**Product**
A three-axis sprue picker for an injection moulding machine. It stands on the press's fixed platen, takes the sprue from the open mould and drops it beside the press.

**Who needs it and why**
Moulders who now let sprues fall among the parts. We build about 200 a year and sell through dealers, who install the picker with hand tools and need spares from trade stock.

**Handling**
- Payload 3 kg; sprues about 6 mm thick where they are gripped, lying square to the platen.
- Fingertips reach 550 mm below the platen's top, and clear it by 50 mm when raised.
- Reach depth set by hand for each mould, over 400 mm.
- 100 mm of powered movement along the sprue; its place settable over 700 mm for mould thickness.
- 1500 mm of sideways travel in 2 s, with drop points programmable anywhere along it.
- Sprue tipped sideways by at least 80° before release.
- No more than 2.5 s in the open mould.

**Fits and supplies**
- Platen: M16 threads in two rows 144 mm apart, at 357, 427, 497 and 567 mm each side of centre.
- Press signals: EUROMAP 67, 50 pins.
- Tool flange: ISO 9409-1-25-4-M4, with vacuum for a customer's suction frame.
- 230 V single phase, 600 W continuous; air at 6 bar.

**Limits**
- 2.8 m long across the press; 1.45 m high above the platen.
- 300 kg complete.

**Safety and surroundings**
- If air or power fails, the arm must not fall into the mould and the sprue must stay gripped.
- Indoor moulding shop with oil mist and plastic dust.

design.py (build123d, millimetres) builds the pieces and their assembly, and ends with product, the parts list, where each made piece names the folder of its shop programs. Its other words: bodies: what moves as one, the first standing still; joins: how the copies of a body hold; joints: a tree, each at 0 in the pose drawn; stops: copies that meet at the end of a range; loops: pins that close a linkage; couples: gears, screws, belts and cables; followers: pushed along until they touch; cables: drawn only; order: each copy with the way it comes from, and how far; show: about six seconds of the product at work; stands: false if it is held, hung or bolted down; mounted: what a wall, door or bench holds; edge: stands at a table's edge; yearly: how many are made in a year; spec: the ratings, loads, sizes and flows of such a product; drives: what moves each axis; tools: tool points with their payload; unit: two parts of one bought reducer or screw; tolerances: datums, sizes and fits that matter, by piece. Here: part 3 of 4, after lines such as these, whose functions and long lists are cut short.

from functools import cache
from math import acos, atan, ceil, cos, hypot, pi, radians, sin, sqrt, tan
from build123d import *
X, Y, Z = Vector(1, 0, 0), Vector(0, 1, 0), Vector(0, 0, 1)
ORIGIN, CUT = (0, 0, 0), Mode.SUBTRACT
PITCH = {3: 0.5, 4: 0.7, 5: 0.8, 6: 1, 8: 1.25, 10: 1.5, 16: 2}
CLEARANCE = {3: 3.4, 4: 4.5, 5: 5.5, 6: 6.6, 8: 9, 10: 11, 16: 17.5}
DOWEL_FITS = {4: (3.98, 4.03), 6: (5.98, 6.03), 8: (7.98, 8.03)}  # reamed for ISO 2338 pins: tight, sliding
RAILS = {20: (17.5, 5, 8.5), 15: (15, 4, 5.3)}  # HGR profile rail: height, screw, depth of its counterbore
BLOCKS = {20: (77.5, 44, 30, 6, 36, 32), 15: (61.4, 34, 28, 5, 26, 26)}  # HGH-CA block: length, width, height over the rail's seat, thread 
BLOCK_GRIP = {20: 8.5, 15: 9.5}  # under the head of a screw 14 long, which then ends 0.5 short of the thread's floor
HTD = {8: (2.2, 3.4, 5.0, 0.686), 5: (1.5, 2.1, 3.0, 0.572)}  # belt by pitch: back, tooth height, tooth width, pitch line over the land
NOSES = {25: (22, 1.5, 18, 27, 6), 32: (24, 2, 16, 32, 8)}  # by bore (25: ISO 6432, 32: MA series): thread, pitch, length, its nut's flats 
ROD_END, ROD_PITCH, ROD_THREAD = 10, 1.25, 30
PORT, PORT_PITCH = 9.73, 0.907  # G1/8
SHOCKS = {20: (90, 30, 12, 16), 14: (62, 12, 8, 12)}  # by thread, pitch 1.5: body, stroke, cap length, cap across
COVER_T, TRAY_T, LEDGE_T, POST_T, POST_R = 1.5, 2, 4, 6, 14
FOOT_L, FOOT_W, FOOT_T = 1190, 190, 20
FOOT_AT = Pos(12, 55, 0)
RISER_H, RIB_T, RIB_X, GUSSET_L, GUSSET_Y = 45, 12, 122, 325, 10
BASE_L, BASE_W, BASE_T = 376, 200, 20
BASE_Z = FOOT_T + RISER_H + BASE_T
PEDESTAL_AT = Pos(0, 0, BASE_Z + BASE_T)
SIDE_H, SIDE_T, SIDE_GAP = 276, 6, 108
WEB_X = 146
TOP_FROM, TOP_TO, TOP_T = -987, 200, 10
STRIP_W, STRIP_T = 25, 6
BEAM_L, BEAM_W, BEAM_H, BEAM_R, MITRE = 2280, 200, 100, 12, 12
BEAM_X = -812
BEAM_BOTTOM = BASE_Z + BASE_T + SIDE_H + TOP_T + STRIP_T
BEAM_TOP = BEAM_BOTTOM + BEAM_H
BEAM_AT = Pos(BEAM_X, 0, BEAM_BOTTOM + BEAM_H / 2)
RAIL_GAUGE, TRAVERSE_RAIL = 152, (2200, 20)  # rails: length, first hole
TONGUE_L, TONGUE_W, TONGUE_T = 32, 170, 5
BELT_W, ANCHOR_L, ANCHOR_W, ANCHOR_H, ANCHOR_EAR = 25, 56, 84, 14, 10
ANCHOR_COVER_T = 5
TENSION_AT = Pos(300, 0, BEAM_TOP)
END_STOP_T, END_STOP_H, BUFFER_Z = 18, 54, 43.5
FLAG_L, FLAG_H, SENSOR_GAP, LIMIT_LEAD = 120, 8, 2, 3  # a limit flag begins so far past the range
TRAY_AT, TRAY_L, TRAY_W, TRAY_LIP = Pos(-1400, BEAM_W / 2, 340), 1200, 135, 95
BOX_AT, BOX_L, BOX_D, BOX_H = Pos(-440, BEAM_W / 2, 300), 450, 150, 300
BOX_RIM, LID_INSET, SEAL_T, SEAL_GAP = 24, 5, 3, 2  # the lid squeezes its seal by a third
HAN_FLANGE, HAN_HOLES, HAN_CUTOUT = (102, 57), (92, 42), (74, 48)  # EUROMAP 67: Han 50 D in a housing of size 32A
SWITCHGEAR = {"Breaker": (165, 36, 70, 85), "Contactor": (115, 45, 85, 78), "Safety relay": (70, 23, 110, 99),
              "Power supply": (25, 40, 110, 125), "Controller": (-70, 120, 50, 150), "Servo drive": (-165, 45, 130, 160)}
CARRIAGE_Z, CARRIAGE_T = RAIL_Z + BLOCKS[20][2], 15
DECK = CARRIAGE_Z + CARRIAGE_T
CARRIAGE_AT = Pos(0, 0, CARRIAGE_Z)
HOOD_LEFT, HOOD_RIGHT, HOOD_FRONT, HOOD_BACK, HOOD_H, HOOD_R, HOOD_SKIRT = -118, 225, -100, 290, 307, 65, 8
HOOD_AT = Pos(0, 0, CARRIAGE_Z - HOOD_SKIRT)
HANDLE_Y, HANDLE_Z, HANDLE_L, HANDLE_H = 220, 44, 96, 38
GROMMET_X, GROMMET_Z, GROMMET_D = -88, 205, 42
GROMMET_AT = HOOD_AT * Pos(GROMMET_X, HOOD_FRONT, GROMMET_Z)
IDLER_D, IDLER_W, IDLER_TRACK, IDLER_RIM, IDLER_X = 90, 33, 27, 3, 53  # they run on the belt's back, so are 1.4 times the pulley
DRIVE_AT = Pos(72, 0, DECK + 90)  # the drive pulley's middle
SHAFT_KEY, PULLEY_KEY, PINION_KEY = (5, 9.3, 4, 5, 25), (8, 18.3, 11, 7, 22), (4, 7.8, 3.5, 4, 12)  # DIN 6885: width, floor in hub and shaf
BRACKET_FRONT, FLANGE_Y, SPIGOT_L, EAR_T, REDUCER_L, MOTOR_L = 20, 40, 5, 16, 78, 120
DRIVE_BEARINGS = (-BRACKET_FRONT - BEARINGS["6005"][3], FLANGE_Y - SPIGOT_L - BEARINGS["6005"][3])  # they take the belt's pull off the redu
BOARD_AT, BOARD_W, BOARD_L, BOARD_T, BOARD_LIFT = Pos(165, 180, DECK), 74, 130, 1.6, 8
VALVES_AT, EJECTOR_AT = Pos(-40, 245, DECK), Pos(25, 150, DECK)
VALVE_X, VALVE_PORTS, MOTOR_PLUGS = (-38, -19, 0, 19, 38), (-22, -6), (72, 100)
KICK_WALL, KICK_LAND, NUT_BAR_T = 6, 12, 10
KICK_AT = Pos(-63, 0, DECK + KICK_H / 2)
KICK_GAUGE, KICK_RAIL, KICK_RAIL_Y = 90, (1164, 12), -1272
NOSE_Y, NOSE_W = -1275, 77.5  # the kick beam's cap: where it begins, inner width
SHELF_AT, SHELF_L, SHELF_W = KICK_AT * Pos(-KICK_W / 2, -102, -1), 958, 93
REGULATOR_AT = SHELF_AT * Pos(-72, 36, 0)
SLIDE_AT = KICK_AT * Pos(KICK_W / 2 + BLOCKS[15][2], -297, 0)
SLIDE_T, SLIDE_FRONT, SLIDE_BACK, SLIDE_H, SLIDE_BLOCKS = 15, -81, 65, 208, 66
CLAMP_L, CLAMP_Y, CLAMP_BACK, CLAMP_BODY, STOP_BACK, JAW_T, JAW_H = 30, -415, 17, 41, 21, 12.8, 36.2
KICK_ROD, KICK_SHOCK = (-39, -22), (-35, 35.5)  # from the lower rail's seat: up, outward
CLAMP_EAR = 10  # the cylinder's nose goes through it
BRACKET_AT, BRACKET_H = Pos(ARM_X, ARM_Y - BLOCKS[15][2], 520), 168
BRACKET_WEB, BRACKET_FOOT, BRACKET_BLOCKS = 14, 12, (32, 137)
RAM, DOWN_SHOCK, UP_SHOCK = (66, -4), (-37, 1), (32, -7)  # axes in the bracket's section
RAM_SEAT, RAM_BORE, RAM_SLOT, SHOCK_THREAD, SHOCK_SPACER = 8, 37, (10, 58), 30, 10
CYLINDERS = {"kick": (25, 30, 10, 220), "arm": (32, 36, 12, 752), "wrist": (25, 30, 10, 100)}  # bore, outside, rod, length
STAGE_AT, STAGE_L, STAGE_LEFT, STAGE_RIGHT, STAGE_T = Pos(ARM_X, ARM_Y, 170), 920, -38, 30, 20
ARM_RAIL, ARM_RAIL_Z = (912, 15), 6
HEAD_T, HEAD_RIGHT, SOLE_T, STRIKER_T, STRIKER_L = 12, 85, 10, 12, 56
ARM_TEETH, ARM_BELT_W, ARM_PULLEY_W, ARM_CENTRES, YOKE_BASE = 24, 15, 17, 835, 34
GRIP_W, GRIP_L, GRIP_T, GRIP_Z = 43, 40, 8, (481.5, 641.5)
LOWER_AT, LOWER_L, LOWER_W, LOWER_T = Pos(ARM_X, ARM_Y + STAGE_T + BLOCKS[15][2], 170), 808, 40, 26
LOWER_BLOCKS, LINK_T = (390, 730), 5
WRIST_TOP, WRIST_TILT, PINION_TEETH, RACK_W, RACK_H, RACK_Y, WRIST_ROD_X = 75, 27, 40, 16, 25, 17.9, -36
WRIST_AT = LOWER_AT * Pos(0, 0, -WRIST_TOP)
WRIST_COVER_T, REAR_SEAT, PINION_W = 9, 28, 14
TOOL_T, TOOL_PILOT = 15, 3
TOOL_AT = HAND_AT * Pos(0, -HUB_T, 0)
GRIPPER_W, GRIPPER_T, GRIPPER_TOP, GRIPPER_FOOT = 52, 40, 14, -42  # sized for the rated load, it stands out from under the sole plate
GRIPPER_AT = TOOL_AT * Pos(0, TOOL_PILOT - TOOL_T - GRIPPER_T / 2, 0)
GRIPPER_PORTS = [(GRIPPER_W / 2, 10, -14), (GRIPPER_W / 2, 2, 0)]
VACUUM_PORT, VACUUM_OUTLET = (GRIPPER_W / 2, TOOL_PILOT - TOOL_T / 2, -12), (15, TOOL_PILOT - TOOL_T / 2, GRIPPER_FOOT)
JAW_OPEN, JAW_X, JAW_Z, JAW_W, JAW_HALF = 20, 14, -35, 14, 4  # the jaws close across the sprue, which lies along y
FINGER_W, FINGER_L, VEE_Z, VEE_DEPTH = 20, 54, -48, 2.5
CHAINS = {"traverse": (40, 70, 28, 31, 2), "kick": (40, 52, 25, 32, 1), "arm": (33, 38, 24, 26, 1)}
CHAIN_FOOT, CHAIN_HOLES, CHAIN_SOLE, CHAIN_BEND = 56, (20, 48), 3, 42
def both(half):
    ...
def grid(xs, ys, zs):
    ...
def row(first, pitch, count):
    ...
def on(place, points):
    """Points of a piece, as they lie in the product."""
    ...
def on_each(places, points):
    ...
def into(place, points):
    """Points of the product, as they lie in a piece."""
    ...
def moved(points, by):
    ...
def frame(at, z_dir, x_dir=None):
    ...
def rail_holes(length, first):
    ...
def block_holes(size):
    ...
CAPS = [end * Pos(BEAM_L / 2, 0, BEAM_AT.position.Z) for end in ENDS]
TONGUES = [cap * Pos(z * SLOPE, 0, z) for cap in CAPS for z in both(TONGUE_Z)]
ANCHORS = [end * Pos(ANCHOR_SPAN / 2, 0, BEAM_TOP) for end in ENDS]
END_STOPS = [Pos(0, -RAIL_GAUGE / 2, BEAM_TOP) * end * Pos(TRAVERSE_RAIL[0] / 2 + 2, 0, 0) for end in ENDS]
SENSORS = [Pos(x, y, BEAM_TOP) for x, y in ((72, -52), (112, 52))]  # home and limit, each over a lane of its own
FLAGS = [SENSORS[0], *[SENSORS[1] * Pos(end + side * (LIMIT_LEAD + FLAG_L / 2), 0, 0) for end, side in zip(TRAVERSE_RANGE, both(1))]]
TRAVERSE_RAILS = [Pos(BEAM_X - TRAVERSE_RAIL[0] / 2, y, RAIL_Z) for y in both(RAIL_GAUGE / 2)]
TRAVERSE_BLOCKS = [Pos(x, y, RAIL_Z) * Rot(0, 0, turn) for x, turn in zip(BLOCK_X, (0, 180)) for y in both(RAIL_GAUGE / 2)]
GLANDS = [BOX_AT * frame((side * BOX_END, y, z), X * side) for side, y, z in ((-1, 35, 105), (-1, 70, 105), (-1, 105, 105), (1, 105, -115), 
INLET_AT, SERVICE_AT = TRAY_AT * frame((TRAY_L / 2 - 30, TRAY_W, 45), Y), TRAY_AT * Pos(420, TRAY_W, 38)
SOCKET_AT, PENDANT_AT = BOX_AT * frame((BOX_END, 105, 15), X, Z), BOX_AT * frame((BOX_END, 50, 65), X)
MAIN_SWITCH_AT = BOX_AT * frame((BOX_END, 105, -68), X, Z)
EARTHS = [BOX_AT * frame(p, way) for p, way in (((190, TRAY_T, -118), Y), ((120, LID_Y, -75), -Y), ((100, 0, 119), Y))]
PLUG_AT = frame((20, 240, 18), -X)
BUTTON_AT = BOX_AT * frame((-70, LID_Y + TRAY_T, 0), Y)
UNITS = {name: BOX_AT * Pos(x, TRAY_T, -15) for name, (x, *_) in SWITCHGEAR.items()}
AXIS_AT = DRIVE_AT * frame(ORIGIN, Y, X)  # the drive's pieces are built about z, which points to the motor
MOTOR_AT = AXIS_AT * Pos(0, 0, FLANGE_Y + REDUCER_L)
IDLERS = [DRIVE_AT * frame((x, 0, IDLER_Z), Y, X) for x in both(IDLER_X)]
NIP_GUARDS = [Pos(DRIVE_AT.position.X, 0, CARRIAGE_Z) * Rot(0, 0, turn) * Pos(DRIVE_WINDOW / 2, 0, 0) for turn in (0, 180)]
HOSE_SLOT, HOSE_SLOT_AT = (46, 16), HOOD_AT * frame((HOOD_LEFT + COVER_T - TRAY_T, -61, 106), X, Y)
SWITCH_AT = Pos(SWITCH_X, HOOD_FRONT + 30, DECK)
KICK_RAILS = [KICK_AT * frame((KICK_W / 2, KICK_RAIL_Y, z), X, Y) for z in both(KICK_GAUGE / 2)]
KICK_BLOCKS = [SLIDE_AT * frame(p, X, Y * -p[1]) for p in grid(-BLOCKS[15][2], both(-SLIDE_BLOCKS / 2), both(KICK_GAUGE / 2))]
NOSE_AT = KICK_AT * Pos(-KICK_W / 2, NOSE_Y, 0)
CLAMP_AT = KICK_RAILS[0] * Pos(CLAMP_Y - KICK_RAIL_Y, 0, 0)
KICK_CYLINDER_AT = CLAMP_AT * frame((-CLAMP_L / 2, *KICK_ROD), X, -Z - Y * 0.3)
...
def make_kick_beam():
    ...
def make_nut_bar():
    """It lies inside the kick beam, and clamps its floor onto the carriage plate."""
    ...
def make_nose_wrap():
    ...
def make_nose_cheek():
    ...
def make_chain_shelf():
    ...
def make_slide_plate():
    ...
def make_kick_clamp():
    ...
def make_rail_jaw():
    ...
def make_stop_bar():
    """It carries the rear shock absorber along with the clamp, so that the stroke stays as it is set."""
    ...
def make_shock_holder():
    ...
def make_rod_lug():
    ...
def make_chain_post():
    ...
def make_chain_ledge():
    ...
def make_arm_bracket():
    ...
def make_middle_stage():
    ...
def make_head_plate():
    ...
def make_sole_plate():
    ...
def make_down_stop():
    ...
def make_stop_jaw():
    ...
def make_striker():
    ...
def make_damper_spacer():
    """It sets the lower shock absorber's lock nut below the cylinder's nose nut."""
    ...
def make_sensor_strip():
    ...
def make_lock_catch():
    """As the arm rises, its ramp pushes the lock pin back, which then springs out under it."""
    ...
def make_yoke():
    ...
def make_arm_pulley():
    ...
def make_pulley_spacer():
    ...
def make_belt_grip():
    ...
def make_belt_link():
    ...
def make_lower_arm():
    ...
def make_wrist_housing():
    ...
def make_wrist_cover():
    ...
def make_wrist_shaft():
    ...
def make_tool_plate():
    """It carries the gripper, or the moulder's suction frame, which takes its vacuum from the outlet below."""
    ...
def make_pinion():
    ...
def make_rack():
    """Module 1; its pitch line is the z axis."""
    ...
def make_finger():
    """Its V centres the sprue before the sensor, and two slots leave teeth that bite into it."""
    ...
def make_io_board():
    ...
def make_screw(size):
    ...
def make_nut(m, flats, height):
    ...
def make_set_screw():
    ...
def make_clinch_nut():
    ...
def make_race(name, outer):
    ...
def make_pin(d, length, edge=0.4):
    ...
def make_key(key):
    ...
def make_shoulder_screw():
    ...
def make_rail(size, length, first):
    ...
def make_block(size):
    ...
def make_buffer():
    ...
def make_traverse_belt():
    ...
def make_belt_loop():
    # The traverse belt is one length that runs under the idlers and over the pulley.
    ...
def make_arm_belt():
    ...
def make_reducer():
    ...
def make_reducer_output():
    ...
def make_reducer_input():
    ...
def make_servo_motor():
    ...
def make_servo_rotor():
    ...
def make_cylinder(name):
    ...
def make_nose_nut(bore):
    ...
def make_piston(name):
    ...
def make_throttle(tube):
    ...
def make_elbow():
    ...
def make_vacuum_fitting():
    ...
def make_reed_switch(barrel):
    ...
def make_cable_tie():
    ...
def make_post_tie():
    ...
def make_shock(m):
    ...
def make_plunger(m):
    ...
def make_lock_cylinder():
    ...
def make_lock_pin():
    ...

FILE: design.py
def make_gripper():
    half = [(GRIPPER_W / 2, GRIPPER_FOOT), (GRIPPER_W / 2, GRIPPER_TOP - 8), (GRIPPER_W / 2 - 8, GRIPPER_TOP)]
    with BuildPart() as p:
        extrude(outline(half + [(-x, z) for x, z in half[::-1]], Plane.XZ), GRIPPER_T / 2, both=True)
        rods(GRIPPER_PORTS, X, 10, 8)
        bar(both(GRIPPER_W), both(JAW_W / 2 + 0.05), (GRIPPER_FOOT, JAW_Z + 7), CUT)
        drill(grid(both(JAW_X), GRIPPER_T / 2, JAW_Z), -Y, 6.06, GRIPPER_T)
        drill(GRIPPER_HOLES, -Y, CLEARANCE[5], GRIPPER_T)
        drill(GRIPPER_DOWELS, -Y, DOWEL_FITS[4][1], 5)
    return p.part


def make_jaw():
    with BuildPart() as p:
        rods([(-JAW_W / 2, 0, 0)], X, 12, JAW_W)
        rods([(-GRIPPER_T / 2, 0, 0)], X, 6, GRIPPER_T)
        bar(both(JAW_W / 2), both(JAW_HALF), (-30, 0))
        drill(FINGER_HOLES, Y, CLEARANCE[4], 2 * JAW_HALF)
    return p.part


def make_service_unit():
    """Along x: shut-off valve, filter, soft-start and dump valve, pressure switch."""
    with BuildPart() as p:
        bar(both(50), (0, 4), both(32))
        for x in row(-60, 40, 4):
            extrude(oblong((x - 20.5, x + 20.5), (2, 44), 4), 20, both=True)
        rods([(-60, 24, 20)], Z, 26, 18)  # knob, with an eye for a padlock
        drill([(-60, 11, 32)], Y, 6, 26)
        rods([(-20, 24, -20)], -Z, 30, 62)  # bowl
        rods([(-20, 24, -82)], -Z, 10, 12)
        bar((9, 31), (10, 38), (20, 46))  # coil
        rods([(60, 24, -20)], -Z, 14, 20)  # M12 plug
        rods([(-80, 24, 0)], -X, 16, 14)  # push-in for the shop's air
        rods([(60, 44, 7)], Y, 14, 10)  # and to the inlet
        drill(SERVICE_HOLES, Y, CLEARANCE[4], 4)
    return p.part


def make_manifold():
    with BuildPart() as p:
        bar(both(60), both(28), (0, 22))
        rods(grid(60, both(17), 11), X, 13, 24)  # silencers
        rods([(-50, -28, 11)], -Y, 14, 8)  # inlet
        rods([(54, -18, 22)], Z, 10, 8)  # to the ejector
        drill(VALVE_HOLES, Z, CLEARANCE[4], 22)
    return p.part


def make_valve():
    with BuildPart() as p:
        bar(both(9), (-38, 14), (0, 27))
        bar(both(8.5), (14, 40), (0, 46))  # coils and plug
        rods(grid(0, VALVE_PORTS, 27), Z, 12, 14)
    return p.part


def make_ejector():
    with BuildPart() as p:
        bar(both(9), both(38), (0, 8))
        bar(both(9), both(27), (0, 38))
        rods(grid(0, both(15), 38), Z, 12, 12)
        drill(EJECTOR_HOLES, Z, CLEARANCE[4], 8)
    return p.part


def make_vacuum_switch():
    z = SWITCH_HOLES[0][2]
    with BuildPart() as p:
        bar(both(15), (-28, 0), (z - 15, z + 15))
        bar(both(11), (-28, -27), (z - 3, z + 10), CUT)
        drill(SWITCH_HOLES, -Y, 3, 9)
    return p.part


def make_regulator():
    with BuildPart() as p:
        extrude(oblong(both(18), both(20), 5), 40, dir=Z)
        rods([(-18, 0, 22)], -X, 34, 12)
        rods([(-30, 0, 22)], -X, 38, 4)  # lock ring
        rods([(-30, 0, 22)], -X, 27, 26)
        rods(grid(18, both(9), 24), X, 14, 10)
        drill(REGULATOR_HOLES, Z, 4, 10)
        drill([(0, 0, 40)], -Z, PORT, 8)
    return p.part


def make_gauge():
    with BuildPart() as p:
        revolve(turned([(0, -7), (PORT / 2, -7), (PORT / 2, 0), (7, 0), (7, 16), (21, 16), (21, 41), (18, 41), (18, 40), (19, 40), (19, 38), (0, 38)]))
    return p.part


def make_handle():
    with BuildPart() as p:
        bar((-16, 0), both(HANDLE_L / 2 - 0.1), both(HANDLE_H / 2 - 0.1))
        bar((0, 1.5), both(HANDLE_L / 2 + 4), both(HANDLE_H / 2 + 4))
        bar((-4, -COVER_T), both(12), both(HANDLE_H / 2 + 0.5))  # barbs
        bar((-14.5, 1.5), both(HANDLE_L / 2 - 1.6), both(HANDLE_H / 2 - 1.6), CUT)
    return p.part


def make_grommet():
    r = GROMMET_D / 2
    with BuildPart() as p:
        revolve(turned([(r - 1.5, -2), (r + 3, -2), (r + 3, 0), (r, 0), (r, TRAY_T), (r + 0.7, TRAY_T), (r, TRAY_T + 3), (r - 1.5, TRAY_T + 3)]))
    return p.part


def make_edge_trim(size, t):
    with BuildPart() as p:
        for grown, z, height, mode in ((1.5, -1, 1, Mode.ADD), (0, 0, t, Mode.ADD), (0.7, t, 1, Mode.ADD), (-1, -1, t + 2, CUT)):
            extrude(opening(size, Plane.XY.offset(z), grown), height, dir=Z, mode=mode)
    return p.part


def make_switchgear(name):
    _, width, depth, height = SWITCHGEAR[name]
    with BuildPart() as p:
        bar(both(width / 2), (0, 4), both(height / 2 + 14))
        bar(both(width / 2), (0, depth - 12), both(height / 2))
        bar(both(width / 2), (0, depth), both(height / 2 - 14))  # terminals on the two ledges
        drill(unit_holes(name), Y, CLEARANCE[4], 4)
    return p.part


def make_gland():
    with BuildPart() as p:
        revolve(turned([(5, -8), (8, -8), (8, 0), (7.6, 0), (7.6, 5.5), (10.6, 5.5), (10.6, 19), (7.6, 25), (5, 25)]))
        extrude(hexagon(19), 3.5, dir=Z)
        drill([ORIGIN], Z, 10, 4)
    return p.part


def make_press_socket():
    with BuildPart() as p:
        bar(both(HAN_FLANGE[0] / 2), both(HAN_FLANGE[1] / 2), (0, 4))
        extrude(oblong(both(HAN_CUTOUT[0] / 2 + 4), both(HAN_CUTOUT[1] / 2 + 4), 4), 28, dir=Z)
        extrude(oblong(both(HAN_CUTOUT[0] / 2), both(HAN_CUTOUT[1] / 2), 2, Plane.XY.offset(14)), 14, dir=Z, mode=CUT)
        drill(SOCKET_HOLES, Z, CLEARANCE[4], 4)
    return p.part


def make_pendant_socket():
    with BuildPart() as p:
        revolve(turned([(0, -12), (8, -12), (8, 0), (10, 0), (10, 3), (9, 3), (9, 12), (7, 12), (7, 4), (0, 4)]))
    return p.part


def make_main_switch():
    with BuildPart() as p:
        extrude(oblong(both(22), both(22), 4, Plane.XY.offset(-TRAY_T)), 50, dir=-Z)
        rods([(0, 0, -TRAY_T)], Z, 22, 10)
    return p.part


def make_switch_handle():
    with BuildPart() as p:
        extrude(oblong(both(24), both(24), 4), 4, dir=Z)
        rods([ORIGIN], Z, 44, 16)
        extrude(oblong(both(22), both(5), 3), 34, dir=Z)
        drill([(14, -5, 24)], Y, 7, 10)  # for a padlock
        drill([ORIGIN], Z, 22, 10)
    return p.part


def make_plug():
    with BuildPart() as p:
        revolve(turned([(0, 0), (18, 0), (18, 30, 8), (7, 48), (6, 60), (0, 60)]))
        rods(grid(0, both(9.5), 0), -Z, 4.8, 19)
    return p.part


def make_nipple():
    with BuildPart() as p:
        revolve(turned([(0, -5), (3, -5), (3, 0), (5, 0), (5, 11), (2.2, 12), (2.2, 14), (3.2, 15), (2.2, 18), (0, 18)]))
        rods([(0, 0, 6)], X, 7, 10)
    return p.part


def make_stop_button():
    with BuildPart() as p:
        revolve(turned([(0, -42), (10, -42), (10, -14), (11, -14), (11, 0), (15, 0), (15, 10), (10, 10), (10, 20), (20, 20), (20, 32, 6), (0, 32)]))
    return p.part


def chain_cheeks(name, at, reach, pins, stub=False):
    """A pair of side plates from a joint at x = at: the inner pair with its pins, or the outer pair with its holes."""
    _, width, height, *_ = CHAINS[name]
    r, face = height / 2, width / 2 - (2.7 if pins else 0)
    for side in (1, -1):
        rods([(at, side * face, 0)], -Y * side, height, 2.5)
        bar((at, at + reach), (side * face, side * (face - 2.5)), (-r, -2 if stub else r))
        rods([(at, side * width / 2, 0)], -Y * side, 8 if pins else 8.2, 2.7, Mode.ADD if pins else CUT)


@cache
def make_chain_link(name):
    pitch, width, height, _, bars = CHAINS[name]
    r, inside = height / 2, width / 2 - 5.4
    spans = [(7, pitch - 7)] if bars == 1 else [(6, pitch / 2 - 3), (pitch / 2 + 3, pitch - 6)]
    with BuildPart() as p:
        chain_cheeks(name, 0, pitch - r - 0.3, pins=False)
        chain_cheeks(name, pitch, r + 0.3 - pitch, pins=True)
        for side in (1, -1):
            bar((r + 0.3, pitch - r - 0.3), (side * inside, side * width / 2), both(r))
            for span in spans:
                bar(span, both(inside), (side * r, side * (r - 2.5)))
    return p.part


def make_chain_bracket(name, fixed):
    _, width, height, *_ = CHAINS[name]
    r, way = height / 2, -1 if fixed else 1
    with BuildPart() as p:
        chain_cheeks(name, 0, way * CHAIN_FOOT, pins=fixed, stub=True)
        bar((way * (r + 1), way * CHAIN_FOOT), both(width / 2 - 2.7 * fixed), (-r, CHAIN_SOLE - r))
        drill(grid([way * x for x in CHAIN_HOLES], 0, -r), Z, CLEARANCE[4], CHAIN_SOLE)
        bar((way * (CHAIN_HOLES[0] + 6), way * (CHAIN_HOLES[1] - 6)), both(width / 2 - 3.5 - 2.7 * fixed), (-r, 0), CUT)
    return p.part


# ======== How the chains lie

# A chain's lie: lean of its second link, sag a link, links before the loop, bend a link in the loop, turn in all.
# The arm's chain changes its lie with the tool's height.
LIES = {"traverse": {0: (0, 0, 3, 36, 178)}, "kick": {0: (0, 0, 15, 38, 171)},
        "arm": {-640: (37, 4.6, 1.3, 23.5, 169), -400: (37, 4.6, 7.1, 23.2, 185), -200: (37, 4.4, 11.5, 23.1, 222), 0: (38, 4.2, 11.7, 23.5, 270),
                60: (22, 3, 12, 24, 270)}}
ARM_CURL = 28  # a link, as the arm's chain curls into its end bracket
GIVES = {"traverse": (0, 0, 1, 0, 5), "kick": (0, 0, 1, 0, 5), "arm": (4, 0.3, 1, 1.5, 1)}


def chain_pins(name, lie):
    """Each pin (x, z), with the heading of the link that starts there."""
    lean, sag, run, bend, turn = lie
    pins, x, z = [], 0, 0
    for k in range(CHAINS[name][3] + 1):
        heading = min(turn, lean * min(k, 1) + sag * max(0, min(k, run) - 1) + bend * max(0, k - run))
        if name == "arm":
            heading = max(heading, 270 - ARM_CURL * (CHAINS[name][3] - 0.5 - k))
        pins.append((x, z, heading))
        x, z = x + CHAINS[name][0] * cos(radians(heading)), z + CHAINS[name][0] * sin(radians(heading))
    return pins


@cache
def chain_at(name, travel=0):
    """The pins of a chain whose moving end has gone so far, by Newton's method."""
    goal = Vector(into(CHAIN_START[name], [CHAIN_END[name].position + {"traverse": X, "kick": Y, "arm": Z}[name] * travel])[0])
    miss = lambda lie: Vector(goal.X, goal.Z) - Vector(*chain_pins(name, lie)[-1][:2])
    below, above = max([k for k in LIES[name] if k <= travel], default=0), min([k for k in LIES[name] if k >= travel], default=0)
    lie = [a + (b - a) * (travel - below) / (above - below or 1) for a, b in zip(LIES[name][below], LIES[name][above])]
    for _ in range(60):
        gap = miss(lie)
        rates = [(gap - miss(lie[:k] + [lie[k] + 0.01 * give] + lie[k + 1:])) * 100 for k, give in enumerate(GIVES[name])]
        xx, xy, yy = sum(r.X * r.X for r in rates), sum(r.X * r.Y for r in rates), sum(r.Y * r.Y for r in rates)
        pull = Vector(yy * gap.X - xy * gap.Y, xx * gap.Y - xy * gap.X) * (0.4 / (xx * yy - xy * xy))
        lie = [value + give * rate.dot(pull) for value, give, rate in zip(lie, GIVES[name], rates)]
    return chain_pins(name, lie)[:-1]


def chain_links(name):
    return [CHAIN_START[name] * Pos(x, 0, z) * Rot(0, -heading, 0) for x, z, heading in chain_at(name)]


def chain_bends(name, travel=0):
    pins = chain_at(name, travel)
    return [b[2] - a[2] for a, b in zip([ORIGIN] + pins, pins)]


def chain_angles(name, travel):
    return {f"{name} chain {k}": now - drawn for k, (now, drawn) in enumerate(zip(chain_bends(name, travel), chain_bends(name)), 1)}


# ======== Screws: size, the holes at the joint face, the way to the heads, the thickness under them
# All but those of covers, earth points and rail clamps go in with medium threadlocker, and the pressed rings with retaining compound

def block_screws(blocks, size):
    return on_each(blocks, block_holes(size))


def chain_screws(holes, way):
    return "ISO7380 M4x8", holes, way, CHAIN_SOLE

RAIL_GRIP = {size: height - sink for size, (height, _, sink) in RAILS.items()}
SCREWS = {
    "pedestal": ("ISO4762 M16x40", moved(BASE_HOLES, Z * BASE_Z), Z, BASE_T + 3),
    "beam": ("ISO4762 M10x25", moved(TOP_HOLES, Z * (BEAM_BOTTOM - STRIP_T)), -Z, TOP_T),
    "traverse rails": ("ISO4762 M5x20", on_each(TRAVERSE_RAILS, rail_holes(*TRAVERSE_RAIL)), Z, RAIL_GRIP[20]),
    "caps above": ("ISO7380 M5x8", on_each(TONGUES[1::2], TONGUE_HOLES), Z, TONGUE_T / 2 + COVER_T),
    "caps below": ("ISO7380 M5x8", on_each(TONGUES[::2], TONGUE_HOLES), -Z, TONGUE_T / 2 + COVER_T),
    "anchors": ("ISO4762 M6x16", on_each(ANCHORS, ANCHOR_HOLES), Z, ANCHOR_EAR),
    "anchor covers": ("ISO4762 M5x16", on_each(ANCHORS, ANCHOR_COVER_HOLES), Z, ANCHOR_H + HTD[8][0] + ANCHOR_COVER_T),
    "tension block": ("ISO4762 M6x16", on(TENSION_AT, TENSION_HOLES), Z, 10),
    "tension": ("ISO4762 M5x40", on(TENSION_AT, DRAW_HOLES), X, 16),  # they draw the anchor along before its own screws clamp it
    "end stops": ("ISO4762 M6x60", on_each(END_STOPS, END_STOP_HOLES), Z, END_STOP_H),
    "flags": ("ISO4762 M5x10", on_each(FLAGS, FLAG_HOLES), Z, FLAG_H - 5),
    "tray": ("ISO4762 M6x10", on(TRAY_AT, TRAY_HOLES), Y, TRAY_T),
    "service unit": ("ISO7380 M4x8", on(SERVICE_AT, SERVICE_HOLES), Y, 4),
    "box": ("ISO4762 M6x10", on(BOX_AT, BOX_HOLES), Y, TRAY_T),
    "switchgear": ("ISO7380 M4x8", UNIT_HOLES, Y, 4),
    "earth": ("ISO7380 M4x8", [EARTHS[2].position], Y, 1.5),
    "socket": ("ISO7380 M4x8", on(SOCKET_AT, SOCKET_HOLES), X, 4),
    "lid": ("ISO7380 M4x10", on(BOX_AT, LID_HOLES), Y, SEAL_GAP + TRAY_T),
    "carriage": ("ISO4762 M5x14", block_screws(TRAVERSE_BLOCKS, 20), Z, BLOCK_GRIP[20]),
    "guards": ("ISO7380 M4x10", on_each(NIP_GUARDS, GUARD_HOLES), -Z, TRAY_T),
    "reducer": ("ISO4762 M5x30", on(AXIS_AT * Pos(0, 0, FLANGE_Y), FLANGE_HOLES), -Y, FLANGE_Y - BRACKET_FRONT),
    "motor": ("ISO4762 M4x16", on(MOTOR_AT, FLANGE_HOLES), Y, 7),
    "idlers": ("ISO4762 M8x80", [at.position for at in IDLERS], -Y, FLANGE_Y),
    "drive": ("ISO4762 M8x30", on(DRIVE_AT, EAR_HOLES), Z, EAR_T),
    "board": ("ISO4762 M3x16", on(BOARD_AT, BOARD_HOLES), Z, BOARD_LIFT + BOARD_T),
    "valves": ("ISO4762 M4x30", on(VALVES_AT, VALVE_HOLES), Z, 22),
    "ejector": ("ISO4762 M4x16", on(EJECTOR_AT, EJECTOR_HOLES), Z, 8),
    "switch bracket": ("ISO4762 M4x10", on(SWITCH_AT, SWITCH_FOOT_HOLES), Z, TRAY_T),
    "switch": ("ISO4762 M3x10", on(SWITCH_AT, SWITCH_HOLES), Y, TRAY_T),
    "panel side": ("ISO7380 M4x8", on(HOOD_AT, PANEL_SIDE_HOLES), -X, TRAY_T),
    "panel front": ("ISO7380 M4x8", on(HOOD_AT, PANEL_FRONT_HOLES), -Y, TRAY_T),
    "hood back": ("ISO7380 M4x8", on(HOOD_AT, HOOD_BACK_HOLES), Y, COVER_T),
    "hood side": ("ISO7380 M4x8", on(HOOD_AT, HOOD_SIDE_HOLES), -X, COVER_T),
    "kick beam": ("ISO4762 M8x30", on(KICK_AT, KICK_HOLES), -Z, CARRIAGE_T),
    "clamp stops": ("ISO4762 M6x8", on(KICK_AT, CLAMP_STOPS), -Z, 0),
    "kick rails": ("ISO4762 M4x16", on_each(KICK_RAILS, rail_holes(*KICK_RAIL)), X, RAIL_GRIP[15]),
    "nose": ("ISO7380 M4x8", on(NOSE_AT, NOSE_HOLES), -X, COVER_T),
    "shelf": ("ISO7380 M4x8", on(SHELF_AT, SHELF_HOLES), -X, TRAY_T),
    "regulator": ("ISO4762 M4x10", on(REGULATOR_AT, REGULATOR_HOLES), -Z, TRAY_T),
    "slide": ("ISO4762 M4x14", block_screws(KICK_BLOCKS, 15), X, BLOCK_GRIP[15]),
    "lug": ("ISO4762 M5x20", on(LUG_AT, LUG_HOLES), X, SLIDE_T - 6),
    "kick clamp": ("ISO4762 M6x20", on(CLAMP_AT, JAW_HOLES), Z, JAW_T),
    "stop bar": ("ISO4762 M6x20", on(CLAMP_AT, CLAMP_HOLES), -Z, STOP_BAR_T),
    "holder": ("ISO4762 M5x20", on(HOLDER_AT, HOLDER_HOLES), -Z, STOP_BAR_T),
    "post": ("ISO4762 M5x16", on(POST_AT, POST_HOLES), -X, POST_T),
    "ledge": ("ISO4762 M4x10", on(LEDGE_AT, LEDGE_HOLES), -X, LEDGE_T),
    "bracket": ("ISO4762 M6x25", on(BRACKET_AT, BRACKET_HOLES), X, BRACKET_FOOT),
    "arm blocks": ("ISO4762 M4x14", block_screws(ARM_BLOCKS, 15), -Y, BLOCK_GRIP[15]),
    "front rail": ("ISO4762 M4x16", on(ARM_RAILS[0], rail_holes(*ARM_RAIL)), -Y, RAIL_GRIP[15]),
    "rear rail": ("ISO4762 M4x16", on(ARM_RAILS[1], rail_holes(*ARM_RAIL)), Y, RAIL_GRIP[15]),
    "catch": ("ISO4762 M5x16", on(CATCH_AT, CATCH_HOLES), -X, 4.5),
    "striker": ("ISO4762 M6x20", on(STRIKER_AT, STRIKER_HOLES), X, STRIKER_T - 6),
    "sensor strip": ("ISO4762 M4x8", on(STRIP_AT, STRIP_HOLES), -Y, TRAY_T),
    "down stop": ("ISO4762 M6x40", on(STOP_AT, JAW_HOLES), -X, 7 + STOP_BACK),
    "head": ("ISO4762 M6x25", on(STAGE_AT * Pos(0, 0, STAGE_L), STAGE_HOLES), Z, HEAD_T),
    "spare": ("ISO4762 M6x10", on(STAGE_AT * Pos(0, 0, STAGE_L), SPARE_HOLE), Z, 0),
    "sole": ("ISO4762 M6x25", on(STAGE_AT, SOLE_HOLES), -Z, SOLE_T),
    "lower yoke": ("ISO4762 M5x20", on(YOKES[0], YOKE_HOLES), -Z, SOLE_T),
    "upper yoke": ("ISO4762 M5x40", on(YOKES[1], YOKE_HOLES), Z, STAGE_L + HEAD_T - ARM_CENTRES - 2 * YOKE_BASE),  # they tension the belt
    "lower arm": ("ISO4762 M4x25", block_screws(REAR_BLOCKS, 15), Y, LOWER_T - 5.5),
    "link": ("ISO4762 M5x16", on(LINK_AT, LINK_HOLES), -Y, LINK_T),
    "front grip": ("ISO4762 M4x16", on(GRIPS[0], GRIP_HOLES), Y, GRIP_T + HTD[5][0]),
    "rear grip": ("ISO4762 M4x14", on(GRIPS[1], GRIP_HOLES), -Y, GRIP_T + HTD[5][0]),
    "wrist cover": ("ISO4762 M4x14", on(WRIST_AT, WRIST_HOLES), Y, WRIST_COVER_T - 4.4),
    "splice": ("ISO4762 M4x14", on(WRIST_AT, SPLICE_HOLES), Y, WRIST_COVER_T - 4.4),
    "wrist shaft": ("ISO7380 M6x12", [WRIST_AT.position], Y, REAR_SEAT + 6.6),
    "tool plate": ("ISO4762 M4x16", on(TOOL_AT, HUB_HOLES), -Y, TOOL_T - TOOL_PILOT - 4.4),
    "gripper": ("ISO4762 M5x50", on(GRIPPER_AT, GRIPPER_HOLES), -Y, GRIPPER_T),
    **{f"finger {k}": ("ISO4762 M4x16", on(at, FINGER_HOLES), Plane(at).y_dir, 2 * JAW_HALF) for k, at in enumerate(JAWS, 1)},
    "traverse chain start": chain_screws(start_holes("traverse"), Z),
    "traverse chain end": ("ISO7380 M4x10", end_holes("traverse"), -Z, CHAIN_SOLE),
    "kick chain start": chain_screws(start_holes("kick"), Z),
    "kick chain end": chain_screws(end_holes("kick"), Z),
    "arm chain start": chain_screws(start_holes("arm"), X),
    "arm chain end": ("ISO7380 M4x10", end_holes("arm"), Z, CHAIN_SOLE),
}


# Clinch nuts, on the far side of the sheet, each with the joint that it serves
CLINCH_NUTS = [(joint, frame(p, -SCREWS[joint][2])) for joint in ("switchgear", "socket", "lid", "traverse chain start", "service unit", "kick chain start")
               for p in moved(SCREWS[joint][1], -SCREWS[joint][2] * TRAY_T)]


def screws(size):
    return [frame(p, way) * make_screw(size) for kind, holes, way, grip in SCREWS.values() if kind == size for p in moved(holes, way * grip)]


def dowels(points, way, d, length, out):
    """They stand out so far from the joint face, along way."""
    return copies([frame(p, way) for p in moved(points, way * (out - length))], make_pin(d, length, d / 10))


def copies(places, piece):
    return [place * piece for place in places]


def along(places, heights):
    return [place * Pos(0, 0, z) for place in places for z in heights]


if __name__ == "__main__":
    valves = [VALVES_AT * Pos(x, 0, 22) for x in VALVE_X]
    idler_races = along(IDLERS, (-IDLER_W / 2, IDLER_W / 2 - 8))
    sheave_races = along(SHEAVES, (-ARM_PULLEY_W / 2, ARM_PULLEY_W / 2 - 5))
    rod_nuts = along([KICK_CYLINDER_AT], (LUG_REACH - LUG_T / 2 - 5, LUG_REACH + LUG_T / 2)) + along([ARM_CYLINDER_AT],
            (ARM_REACH - 5, ARM_REACH + SOLE_T))
    shock_nuts = [BRACKET_AT * Pos(*DOWN_SHOCK, BRACKET_H + z) for z in (0, 10)] + [BRACKET_AT * Pos(*UP_SHOCK, -SHOCK_SPACER - 10)]
    sensor_nuts = along([DOWN_SENSOR_AT], [DOWN_SENSOR_AT.position.Y - STRIP_AT.position.Y + z for z in (-4, TRAY_T)])
    assembly = Compound(children=[
        FOOT_AT * make_foot_plate(),  # Foot plate-1
        *copies([Pos(x, 0, FOOT_T) for x in both(RIB_X)], make_riser_rib()),  # Riser rib
        *copies([Pos(0, GUSSET_Y, FOOT_T) * Rot(0, 0, turn) * Pos(RIB_X + RIB_T / 2, 0, 0) for turn in (0, 180)], make_riser_gusset()),  # Riser gusset
        Pos(0, 0, BASE_Z) * make_riser_plate(),  # Riser plate-1
        Pos(0, 0, BASE_Z) * make_pedestal_base(),  # Pedestal base-1
        *copies([PEDESTAL_AT * Pos(0, y, 0) for y in both((SIDE_GAP + SIDE_T) / 2)], make_pedestal_side()),  # Pedestal side
        PEDESTAL_AT * Pos(WEB_X, 0, 0) * make_pedestal_web(),  # Pedestal web-1
        PEDESTAL_AT * make_pedestal_soffit(),  # Pedestal soffit-1
        PEDESTAL_AT * Pos(0, 0, SIDE_H) * make_pedestal_top(),  # Pedestal top-1
        *copies([PEDESTAL_AT * Pos(*p) for p in BASE_HOLES], ring(17, 30, 3)),  # Washer M16
        BEAM_AT * make_traverse_beam(),  # Traverse beam-1
        *copies(TRAVERSE_RAILS, make_rail_strip()),  # Rail strip
        *copies([Pos(0, y, BEAM_BOTTOM) for y in both(RAIL_GAUGE / 2)], make_beam_pad()),  # Beam pad
        *copies(TONGUES, make_cap_tongue()),  # Cap tongue
        *copies(CAPS, make_cap_wrap()),  # Cap wrap
        *copies([cap * Pos(0, y, 0) for cap in CAPS for y in both((BEAM_W - COVER_T) / 2)], make_cap_cheek()),  # Cap cheek
        *copies(TRAVERSE_RAILS, make_rail(20, *TRAVERSE_RAIL)),  # Traverse rail
        *copies(TRAVERSE_BLOCKS, make_block(20)),  # Traverse block
        *copies(ANCHORS, make_belt_anchor()),  # Belt anchor
        *copies(along(ANCHORS, [ANCHOR_H + HTD[8][0]]), make_anchor_cover()),  # Anchor cover
        Pos(BEAM_X, 0, BEAM_TOP + ANCHOR_H) * make_traverse_belt(),  # Traverse belt-1
        DRIVE_AT * Rot(0, 0, 180) * make_belt_loop(),  # Belt loop-1
        TENSION_AT * make_tension_block(),  # Tension block-1
        *copies(END_STOPS, make_end_stop()),  # End stop
        *copies([at * frame((0, 0, BUFFER_Z), -X) for at in END_STOPS], make_buffer()),  # Buffer
        *copies(FLAGS, make_sensor_flag()),  # Sensor flag
        TRAY_AT * make_chain_tray(),  # Chain tray-1
        SERVICE_AT * make_service_unit(),  # Air service unit-1
        BOX_AT * make_control_box(),  # Control box-1
        BOX_AT * make_box_shell(),  # Box shell-1
        BOX_AT * make_lid_seal(),  # Lid seal-1
        BOX_AT * make_box_lid(),  # Box lid-1
        MAIN_SWITCH_AT * make_main_switch(),  # Main switch-1
        MAIN_SWITCH_AT * make_switch_handle(),  # Switch handle-1
        UNITS["Breaker"] * make_switchgear("Breaker"),  # Breaker-1
        UNITS["Contactor"] * make_switchgear("Contactor"),  # Contactor-1
        UNITS["Safety relay"] * make_switchgear("Safety relay"),  # Safety relay-1
        UNITS["Power supply"] * make_switchgear("Power supply"),  # Power supply-1
        UNITS["Controller"] * make_switchgear("Controller"),  # Controller-1
        UNITS["Servo drive"] * make_switchgear("Servo drive"),  # Servo drive-1
        *copies([at for _, at in CLINCH_NUTS], make_clinch_nut()),  # Clinch nut
        *copies(along(EARTHS[:2], [-TRAY_T]), make_pin(4, 8)),  # Earth stud
        *copies(EARTHS, ring(4.3, 9, 1)),  # Earth lug
        *copies(along(EARTHS, [1]), ring(4.3, 8, 0.5)),  # Toothed washer
        *copies(along(EARTHS[:2], [1.5]), make_nut(4, 7, 3.2)),  # Nut M4
        *copies(GLANDS, make_gland()),  # Gland
        INLET_AT * make_gland(),  # Air inlet-1
        *copies(along(GLANDS + [INLET_AT, PENDANT_AT], [-TRAY_T - 5]), make_nut(16, 22, 5)),  # Gland nut
        PLUG_AT * make_plug(),  # Mains plug-1
        SOCKET_AT * make_press_socket(),  # Press socket-1
        PENDANT_AT * make_pendant_socket(),  # Pendant socket-1
        BUTTON_AT * make_stop_button(),  # Stop button-1
        BUTTON_AT * Pos(0, 0, -TRAY_T - 6) * make_nut(22, 27, 6),  # Button nut-1
        CARRIAGE_AT * make_carriage_plate(),  # Carriage plate-1
        *copies(NIP_GUARDS, make_nip_guard()),  # Nip guard
        DRIVE_AT * make_motor_bracket(),  # Motor bracket-1
        *dowels(on(DRIVE_AT, EAR_DOWELS), Z, 6, 20, 8),  # Dowel 6x20
        DRIVE_AT * make_bearing_plate(),  # Bearing plate-1
        AXIS_AT * Pos(0, 0, FLANGE_Y) * make_reducer(),  # Reducer-1
        AXIS_AT * make_reducer_output(),  # Reducer output-1
        AXIS_AT * Pos(0, 0, FLANGE_Y + 43) * make_reducer_input(),  # Reducer input-1
        MOTOR_AT * make_servo_motor(),  # Servo motor-1
        MOTOR_AT * make_servo_rotor(),  # Servo rotor-1
        AXIS_AT * Pos(SHAFT_KEY[2], 0, BRACKET_FRONT) * make_key(SHAFT_KEY),  # Reducer key-1
        AXIS_AT * make_pulley_shaft(),  # Pulley shaft-1
        *copies(along([AXIS_AT], DRIVE_BEARINGS), make_race("6005", outer=False)),  # Drive inner ring
        *copies(along([AXIS_AT], DRIVE_BEARINGS), make_race("6005", outer=True)),  # Drive outer ring
        AXIS_AT * Rot(0, 0, 180) * make_drive_pulley(),  # Drive pulley-1
        AXIS_AT * Rot(0, 0, 180) * Pos(PULLEY_KEY[2], 0, 0) * make_key(PULLEY_KEY),  # Pulley key-1
        *copies(IDLERS, make_idler()),  # Idler
        *copies(IDLERS, make_idler_axle()),  # Idler axle
        *copies(along(IDLERS, [8 - IDLER_W / 2]), make_idler_spacer()),  # Idler spacer
        *copies(idler_races, make_race("6001", outer=False)),  # Idler inner ring
        *copies(idler_races, make_race("6001", outer=True)),  # Idler outer ring
        *copies(along(IDLERS, [-BRACKET_FRONT]), make_idler_washer()),  # Idler washer
        *copies(along(SENSORS, [FLAG_H + SENSOR_GAP]), make_pin(12, 55)),  # Proximity switch
        *copies(along(SENSORS, [DECK - BEAM_TOP]), make_nut(12, 17, 4)),  # Switch nut
        BOARD_AT * Pos(0, 0, BOARD_LIFT) * make_io_board(),  # IO board-1
        *copies([BOARD_AT * Pos(*p) for p in BOARD_HOLES], ring(3.2, 6, BOARD_LIFT)),  # Board spacer
        VALVES_AT * make_manifold(),  # Manifold-1
        *copies([valves[k] for k in (0, 1, 4)], make_valve()),  # Solenoid valve
        valves[2] * make_valve(),  # Gripper valve-1
        valves[3] * make_valve(),  # Lock valve-1
        EJECTOR_AT * make_ejector(),  # Ejector-1
        SWITCH_AT * make_switch_bracket(),  # Switch bracket-1
        SWITCH_AT * make_vacuum_switch(),  # Vacuum switch-1
        HOOD_AT * make_cable_panel(),  # Cable panel-1
        HOSE_SLOT_AT * make_edge_trim(HOSE_SLOT, TRAY_T),  # Panel trim-1
        HOOD_AT * make_hood_wrap(),  # Hood wrap-1
        HOOD_AT * Pos(0, HOOD_FRONT, 0) * make_hood_front(),  # Hood front-1
        HOOD_AT * Pos(0, HOOD_BACK - COVER_T, 0) * make_hood_back(),  # Hood back-1
        HOOD_AT * Pos(HOOD_RIGHT, HANDLE_Y, HANDLE_Z) * make_handle(),  # Recessed handle-1
        GROMMET_AT * frame(ORIGIN, Y) * make_grommet(),  # Grommet-1
        KICK_AT * make_kick_beam(),  # Kick beam-1
        KICK_AT * make_nut_bar(),  # Nut bar-1
        *dowels(on(KICK_AT, KICK_DOWELS), Z, 8, 20, KICK_WALL - 0.5),  # Dowel 8x20
        *copies(KICK_RAILS, make_rail(15, *KICK_RAIL)),  # Kick rail
        *copies(KICK_BLOCKS, make_block(15)),  # Kick block
        NOSE_AT * make_nose_wrap(),  # Nose wrap-1
        *copies([NOSE_AT * Pos(x, 0, 0) for x in (0, NOSE_W + COVER_T)], make_nose_cheek()),  # Nose cheek
        SHELF_AT * make_chain_shelf(),  # Chain shelf-1
        REGULATOR_AT * make_regulator(),  # Regulator-1
        REGULATOR_AT * Pos(0, 0, 40) * make_gauge(),  # Gauge-1
        REGULATOR_AT * Pos(0, 0, 78) * make_pin(38, 2),  # Gauge glass-1
        CLAMP_AT * make_kick_clamp(),  # Kick clamp-1
        CLAMP_AT * make_rail_jaw(),  # Rail jaw-1
        HOLDER_AT * make_stop_bar(),  # Stop bar-1
        HOLDER_AT * make_shock_holder(),  # Shock holder-1
        KICK_CYLINDER_AT * make_cylinder("kick"),  # Kick cylinder-1
        KICK_CYLINDER_AT * Pos(0, 0, PISTONS["kick"][2]) * make_piston("kick"),  # Kick piston-1
        *copies([KICK_CYLINDER_AT * Pos(0, 0, CLAMP_EAR), WRIST_AT * Pos(WRIST_ROD_X, RACK_Y, WRIST_TOP)], make_nose_nut(25)),  # Nose nut
        *copies(rod_nuts, make_nut(ROD_END, 16, 5)),  # Rod nut
        *copies(SMALL_SHOCKS, make_shock(14)),  # Kick damper
        *copies([SMALL_SHOCKS[0], SMALL_SHOCKS[1] * Pos(0, 0, SHOCKS[14][1])], make_plunger(14)),  # Kick plunger
        *copies([CLAMP_AT * frame((-CLAMP_L / 2, *KICK_SHOCK), -X, Z), HOLDER_AT * frame((0, 10, HOLDER_Z), Y, X)], make_nut(14, 21, 7)),  # Nut M14
        SLIDE_AT * make_slide_plate(),  # Slide plate-1
        LUG_AT * make_rod_lug(),  # Rod lug-1
        POST_AT * make_chain_post(),  # Chain post-1
        POST_SLOT_AT * make_edge_trim(POST_SLOT, POST_T),  # Post trim-1
        POST_AT * Pos(0, 0, 185) * make_post_tie(),  # Post tie-1
        SPARE_PLUG_AT * make_pin(9, 26),  # Lead plug-1
        NIPPLE_AT * make_nipple(),  # Grease nipple-1
        LEDGE_AT * make_chain_ledge(),  # Chain ledge-1
        LOCK_AT * make_lock_cylinder(),  # Lock cylinder-1
        LOCK_AT * make_lock_pin(),  # Lock pin-1
        BRACKET_AT * make_arm_bracket(),  # Arm bracket-1
        *copies(ARM_BLOCKS + REAR_BLOCKS, make_block(15)),  # Arm block
        ARM_CYLINDER_AT * make_cylinder("arm"),  # Arm cylinder-1
        ARM_CYLINDER_AT * Pos(0, 0, PISTONS["arm"][2]) * make_piston("arm"),  # Arm piston-1
        ARM_CYLINDER_AT * Pos(0, 0, RAM_SEAT) * make_nose_nut(32),  # Arm nose nut-1
        *copies(LARGE_SHOCKS, make_shock(20)),  # Arm damper
        *copies(along(LARGE_SHOCKS, [SHOCKS[20][1]]), make_plunger(20)),  # Arm plunger
        BRACKET_AT * Pos(*UP_SHOCK, -SHOCK_SPACER) * make_damper_spacer(),  # Damper spacer-1
        *copies(shock_nuts, make_nut(20, 30, 10)),  # Nut M20
        STRIP_AT * make_sensor_strip(),  # Sensor strip-1
        DOWN_SENSOR_AT * make_pin(8, 22),  # Down sensor-1
        *copies(sensor_nuts, make_nut(8, 13, 4)),  # Sensor nut
        STAGE_AT * make_middle_stage(),  # Middle stage-1
        *copies(ARM_RAILS, make_rail(15, *ARM_RAIL)),  # Arm rail
        STAGE_AT * Pos(0, 0, STAGE_L) * make_head_plate(),  # Head plate-1
        STAGE_AT * make_sole_plate(),  # Sole plate-1
        STOP_AT * make_down_stop(),  # Down stop-1
        STOP_AT * make_stop_jaw(),  # Stop jaw-1
        STRIKER_AT * make_striker(),  # Striker-1
        *dowels(on(STRIKER_AT, STRIKER_DOWELS), X, 6, 20, 10),  # Dowel 6x20
        CATCH_AT * make_lock_catch(),  # Lock catch-1
        *copies(YOKES, make_yoke()),  # Yoke
        *copies([YOKES[1] * Pos(*p) for p in YOKE_HOLES], make_nut(5, 8, 4.7)),  # Nut M5
        *copies(SHEAVES, make_arm_pulley()),  # Arm pulley
        *copies(sheave_races, make_race("688", outer=False)),  # Pulley inner ring

        *copies(sheave_races, make_race("688", outer=True)),  # Pulley outer ring
        *copies(along(SHEAVES, (-ARM_PULLEY_W / 2 - 1, ARM_PULLEY_W / 2)), ring(8.1, 10.5, 1)),  # Shim
        *copies(along(SHEAVES, [5 - ARM_PULLEY_W / 2]), make_pulley_spacer()),  # Pulley spacer
        *copies(along(SHEAVES, [ARM_PULLEY_W / 2 + 7]), make_shoulder_screw()),  # Shoulder screw
        Pos(YOKES[0].position) * make_arm_belt(),  # Arm belt-1
        *copies(GRIPS, make_belt_grip()),  # Belt grip
        LINK_AT * make_belt_link(),  # Belt link-1
        LOWER_AT * make_lower_arm(),  # Lower arm-1
        WRIST_AT * make_wrist_housing(),  # Wrist housing-1
        WRIST_AT * make_wrist_cover(),  # Wrist cover-1
        *dowels(on(WRIST_AT, WRIST_DOWELS), Y, 6, 32, 7),  # Dowel
        WRIST_CYLINDER_AT * make_cylinder("wrist"),  # Wrist cylinder-1
        WRIST_CYLINDER_AT * Pos(0, 0, PISTONS["wrist"][2]) * make_piston("wrist"),  # Wrist piston-1
        WRIST_AT * Pos(-PINION_TEETH / 2, RACK_Y, 0) * make_rack(),  # Rack-1
        SPINDLE_AT * make_wrist_shaft(),  # Wrist shaft-1
        SPINDLE_AT * Pos(0, 0, RACK_Y) * make_pinion(),  # Pinion-1
        SPINDLE_AT * Pos(PINION_KEY[2], 0, RACK_Y) * make_key(PINION_KEY),  # Pinion key-1
        SPINDLE_AT * make_race("6801", outer=False),  # Front inner ring-1
        SPINDLE_AT * make_race("6801", outer=True),  # Front outer ring-1
        SPINDLE_AT * Pos(0, 0, REAR_SEAT) * make_race("6800", outer=False),  # Rear inner ring-1
        SPINDLE_AT * Pos(0, 0, REAR_SEAT) * make_race("6800", outer=True),  # Rear outer ring-1
        SPINDLE_AT * Pos(0, 0, REAR_SEAT + 5) * ring(6.4, 12, 1.6),  # Washer M6-1
        TOOL_AT * make_tool_plate(),  # Tool plate-1
        *dowels(on(TOOL_AT, HUB_DOWEL), Y, 4, 10, 4),  # Dowel 4x10
        *dowels(on(GRIPPER_AT, GRIPPER_DOWELS), -Y, 4, 10, 4),  # Dowel 4x10
        VACUUM_AT * make_vacuum_fitting(),  # Vacuum fitting-1
        TOOL_AT * frame(VACUUM_OUTLET, -Z) * make_set_screw(),  # Outlet screw-1
        GRIPPER_AT * make_gripper(),  # Gripper-1
        *copies(JAWS, make_jaw()),  # Gripper jaw
        *copies(JAWS, make_finger()),  # Finger
        SPRUE_SENSOR_AT * make_pin(5, 17),  # Sprue sensor-1
        JAWS[1] * frame((0, -JAW_HALF, VEE_Z), Y) * make_nut(5, 8, 2.5),  # Sprue sensor nut-1
        *copies(THROTTLES[:2], make_throttle(6)),  # Kick throttle
        *copies(THROTTLES[2:], make_throttle(8)),  # Throttle
        *copies(ELBOWS, make_elbow()),  # Elbow
        *copies(REEDS[:3], make_reed_switch(30)),  # Reed switch
        *copies(REEDS[3:], make_reed_switch(36)),  # Arm reed switch
        *copies(TIES, make_cable_tie()),  # Cable tie
        *copies(BUNDLE_TIES, ring(25, 27.4, 5)),  # Bundle tie
        CHAIN_START["traverse"] * make_chain_bracket("traverse", fixed=True),  # Traverse chain start-1
        *copies(chain_links("traverse"), make_chain_link("traverse")),  # Traverse chain link
        CHAIN_END["traverse"] * make_chain_bracket("traverse", fixed=False),  # Traverse chain end-1
        CHAIN_START["kick"] * make_chain_bracket("kick", fixed=True),  # Kick chain start-1
        *copies(chain_links("kick"), make_chain_link("kick")),  # Kick chain link
        CHAIN_END["kick"] * make_chain_bracket("kick", fixed=False),  # Kick chain end-1
        CHAIN_START["arm"] * make_chain_bracket("arm", fixed=True),  # Arm chain start-1
        *copies(chain_links("arm"), make_chain_link("arm")),  # Arm chain link
        CHAIN_END["arm"] * make_chain_bracket("arm", fixed=False),  # Arm chain end-1
        *screws("ISO4762 M3x10"),  # Screw ISO4762 M3x10
        *screws("ISO4762 M3x16"),  # Screw ISO4762 M3x16
        *screws("ISO4762 M4x8"),  # Screw ISO4762 M4x8
        *screws("ISO4762 M4x10"),  # Screw ISO4762 M4x10
        *screws("ISO4762 M4x14"),  # Screw ISO4762 M4x14
        *screws("ISO4762 M4x16"),  # Screw ISO4762 M4x16
        *screws("ISO4762 M4x25"),  # Screw ISO4762 M4x25
        *screws("ISO4762 M4x30"),  # Screw ISO4762 M4x30
        *screws("ISO4762 M5x10"),  # Screw ISO4762 M5x10
        *screws("ISO4762 M5x14"),  # Screw ISO4762 M5x14
        *screws("ISO4762 M5x16"),  # Screw ISO4762 M5x16
        *screws("ISO4762 M5x20"),  # Screw ISO4762 M5x20
        *screws("ISO4762 M5x30"),  # Screw ISO4762 M5x30
        *screws("ISO4762 M5x40"),  # Screw ISO4762 M5x40
        *screws("ISO4762 M5x50"),  # Screw ISO4762 M5x50
        *screws("ISO4762 M6x8"),  # Screw ISO4762 M6x8
        *screws("ISO4762 M6x10"),  # Screw ISO4762 M6x10
        *screws("ISO4762 M6x16"),  # Screw ISO4762 M6x16
        *screws("ISO4762 M6x20"),  # Screw ISO4762 M6x20
        *screws("ISO4762 M6x25"),  # Screw ISO4762 M6x25
        *screws("ISO4762 M6x40"),  # Screw ISO4762 M6x40
        *screws("ISO4762 M6x60"),  # Screw ISO4762 M6x60
        *screws("ISO4762 M8x30"),  # Screw ISO4762 M8x30
        *screws("ISO4762 M8x80"),  # Screw ISO4762 M8x80
        *screws("ISO4762 M10x25"),  # Screw ISO4762 M10x25
        *screws("ISO4762 M16x40"),  # Screw ISO4762 M16x40
        *screws("ISO7380 M4x8"),  # Screw ISO7380 M4x8
        *screws("ISO7380 M4x10"),  # Screw ISO7380 M4x10
        *screws("ISO7380 M5x8"),  # Screw ISO7380 M5x8
        *screws("ISO7380 M6x12"),  # Screw ISO7380 M6x12
    ])


# ======== The product

WHITE, BLACK, ALUMINIUM, ZINC = "#e2ecf0 paint", "blackened steel", "aluminium", "zinc steel"
S235, SHEET, C45, BAR, PLATE, PROFILE = "mild steel S235", "steel DC01", "steel C45", "free-cutting steel 11SMnPb30", "aluminium 6061-T6", "aluminium 6063-T6"
MADE = [
    (S235, WHITE, ["Foot plate", "Riser rib", "Riser gusset", "Riser plate", "Pedestal base", "Pedestal side", "Pedestal web", "Pedestal soffit",
                   "Pedestal top", "Traverse beam", "Beam pad", "Cap tongue", "Chain ledge"]),
    (S235, "steel", ["Rail strip"]),
    (SHEET, WHITE, ["Cap wrap", "Cap cheek", "Chain tray", "Control box", "Box shell", "Box lid", "Hood wrap", "Hood front", "Hood back", "Nose wrap",
                    "Nose cheek", "Chain shelf", "Switch bracket", "Cable panel", "Nip guard"]),
    ("structural steel S355", WHITE, ["Chain post"]),
    (S235, BLACK, ["Belt anchor", "Anchor cover", "Tension block", "End stop", "Stop bar", "Belt grip", "Belt link", "Lock catch", "Sensor strip"]),
    (S235, ZINC, ["Sensor flag", "Nut bar", "Sole plate", "Finger"]),
    (BAR, ZINC, ["Idler axle", "Idler spacer", "Idler washer", "Pulley spacer", "Damper spacer"]),
    (C45, BLACK, ["Pulley shaft", "Kick clamp", "Down stop", "Wrist shaft", "Pinion", "Rack"]),
    ("alloy steel 42CrMo4", BLACK, ["Rail jaw", "Stop jaw"]),
    (PLATE, ALUMINIUM, ["Carriage plate", "Motor bracket", "Bearing plate", "Drive pulley", "Idler", "Shock holder", "Slide plate", "Rod lug", "Head plate",
                        "Striker", "Yoke", "Arm pulley", "Wrist housing", "Wrist cover", "Tool plate"]),
    (PROFILE, ALUMINIUM, ["Arm bracket", "Middle stage", "Lower arm"]),
    (PROFILE, WHITE, ["Kick beam"]),
    ("foam", "black rubber", ["Lid seal"]),  # closed-cell EPDM
    ("FR4", "green plastic", ["IO board"]),
]


def threads(points, way, d, length, pitch=None, male=False):
    return [{"male": male, "d": d, "pitch": pitch or PITCH[d], "from": list(p), "to": list(q)} for p, q in zip(points, moved(points, way * length))]


def bought(name, material, finish, grams, screwed=None, **more):
    return {"bought": name, "material": material, "finish": finish, "grams": grams, **({"threads": screwed} if screwed else {}), **more}


def guide(axis, size, rail):
    name = f"linear guide HGR{size} x {rail[0]} with HGH{size}CA ball blocks"
    rail_grams, block_grams = {20: (2.21, 300), 15: (1.45, 180)}[size]
    return {f"{axis} rail": bought(name, "bearing steel 100Cr6", "steel", round(rail_grams * rail[0])),
            f"{axis} block": bought(name, "bearing steel 100Cr6", "steel", block_grams, threads(block_holes(size), -Z, RAILS[size][1], BLOCKS[size][3]))}


def air_cylinder(axis, stroke, grams, piston_grams, option=""):
    bore, outside, _, length = CYLINDERS[axis]
    nose, pitch, nose_l, *_ = NOSES[bore]
    name = f"air cylinder {bore} x {stroke}, double acting, magnetic piston, NBR seals{option}"
    screwed = threads([ORIGIN], Z, nose, nose_l, pitch, True) + threads(grid(outside / 2 - 1.5, 0, (-11, 12 - length)), -X, PORT, 6.5, PORT_PITCH)
    rod_end = None if axis == "wrist" else threads([ORIGIN], Z, ROD_END, ROD_THREAD, ROD_PITCH, True)
    return {f"{axis.title()} cylinder": bought(name, PROFILE, ALUMINIUM, grams, screwed),
            f"{axis.title()} piston": bought(name, C45, "chrome", piston_grams, rod_end)}


def nose_nut(bore, grams):
    thread, pitch, _, _, height = NOSES[bore]
    return bought(f"cylinder nose nut M{thread} x {pitch}", S235, ZINC, grams, threads([ORIGIN], Z, thread, height, pitch))


def shock_absorber(axis, m, grams):
    name = f"hydraulic shock absorber M{m} x 1.5, stroke {SHOCKS[m][1]}, with return spring, steel button and integral positive stop"
    return {f"{axis} damper": bought(name, C45, BLACK, grams, threads([ORIGIN], -Z, m, SHOCKS[m][0], 1.5, True)),
            f"{axis} plunger": bought(name, C45, BLACK, m)}


def cable_chain(axis, grams):
    pitch, width, height, *_ = CHAINS[axis]
    return {f"{axis.title()} chain {part}": bought(f"cable chain {width} x {height}, pitch {pitch}, with tie-comb end brackets", "PA6-GF30",
                                                   "#23282e plastic", grams) for part in ("start", "link", "end")}


MOTOR, REDUCER = "AC servo motor 230 V 400 W, 1.27 N m, 3000 rpm, with 17-bit encoder", "planetary reducer 60 mm, 10:1"
BELT, MAIN_SWITCH = "timing belt HTD 8M-25, open length", "rotary main switch, 2 poles, 230 V 20 A, lockable, for a 22 mm hole, IP65"
VALVES = ("valve manifold, solenoids 24 V 2.5 W: three 5/3 closed-centre valves, a 5/2 double-solenoid valve behind a check valve, "
          "and a 3/2 spring-return valve")
GRIPPER, LOCK, GAUGE = "angular air gripper cylinder, bore 32, double acting", "air pin cylinder 16 x 10, spring extended", "pressure gauge 40 mm, G1/8, 0 to 10 bar"
PIECES = {
    **{name: {"folder": name.lower().replace(" ", "_"), "material": material, "finish": finish} for material, finish, names in MADE for name in names},
    **{f"Screw {size}": {"bought": size, "finish": BLACK if "4762" in size else ZINC} for size, *_ in SCREWS.values()},
    **{f"Washer {m}": {"bought": f"ISO7089 {m}"} for m in ("M6", "M16")},
    **{f"{use} {race} ring": {"bought": f"BEARING {size}"} for use, size in (("Drive", 6005), ("Idler", 6001), ("Pulley", 688), ("Front", 6801), ("Rear", 6800))
       for race in ("inner", "outer")},
    "Rod nut": {"bought": "ISO4035 M10x1.25"}, "Nut M14": {"bought": "ISO4035 M14x1.5", "finish": BLACK},
    "Nut M20": {"bought": "ISO4035 M20x1.5", "finish": BLACK},
    **{f"Nut {m}": {"bought": f"ISO4032 {m}"} for m in ("M4", "M5")},
    "Sensor nut": {"bought": "ISO4035 M8x1"}, "Sprue sensor nut": {"bought": "ISO4035 M5x0.5"},
    "Outlet screw": {"bought": "ISO4026 M5x5"},  # with thread sealant; it comes out when a suction frame is fitted
    **{f"Dowel {size}": {"bought": f"ISO2338 {size}"} for size in ("4x10", "6x20", "8x20")},
    "Dowel": {"bought": "ISO2338 6x32"}, "Clinch nut": {"bought": "CLINCH M4"}, "Earth stud": {"bought": "STUD M4x8"},
    **{name: bought(f"parallel key DIN 6885 A {key[0]}x{key[3]}x{key[4]}", C45, "steel", grams)
       for name, key, grams in (("Reducer key", SHAFT_KEY, 5), ("Pulley key", PULLEY_KEY, 9), ("Pinion key", PINION_KEY, 1.4))},
    "Shoulder screw": bought("shoulder screw ISO 7379 8x25 M6", C45, BLACK, 18, threads([(0, 0, -25)], -Z, 6, 11, male=True)),
    "Shim": bought("bearing shim 8 x 10.5 x 1", C45, "steel", 0.3),
    **guide("Traverse", 20, TRAVERSE_RAIL), **guide("Kick", 15, KICK_RAIL), **guide("Arm", 15, ARM_RAIL),
    **air_cylinder("kick", 160, 260, 190), **air_cylinder("arm", 450, 800, 900, ", stop tube"),
    **air_cylinder("wrist", 40, 150, 90, ", grooved rod end"), "Nose nut": nose_nut(25, 14), "Arm nose nut": nose_nut(32, 30),
    **shock_absorber("Kick", 14, 60), **shock_absorber("Arm", 20, 190),
    **cable_chain("traverse", 22), **cable_chain("kick", 17), **cable_chain("arm", 12),
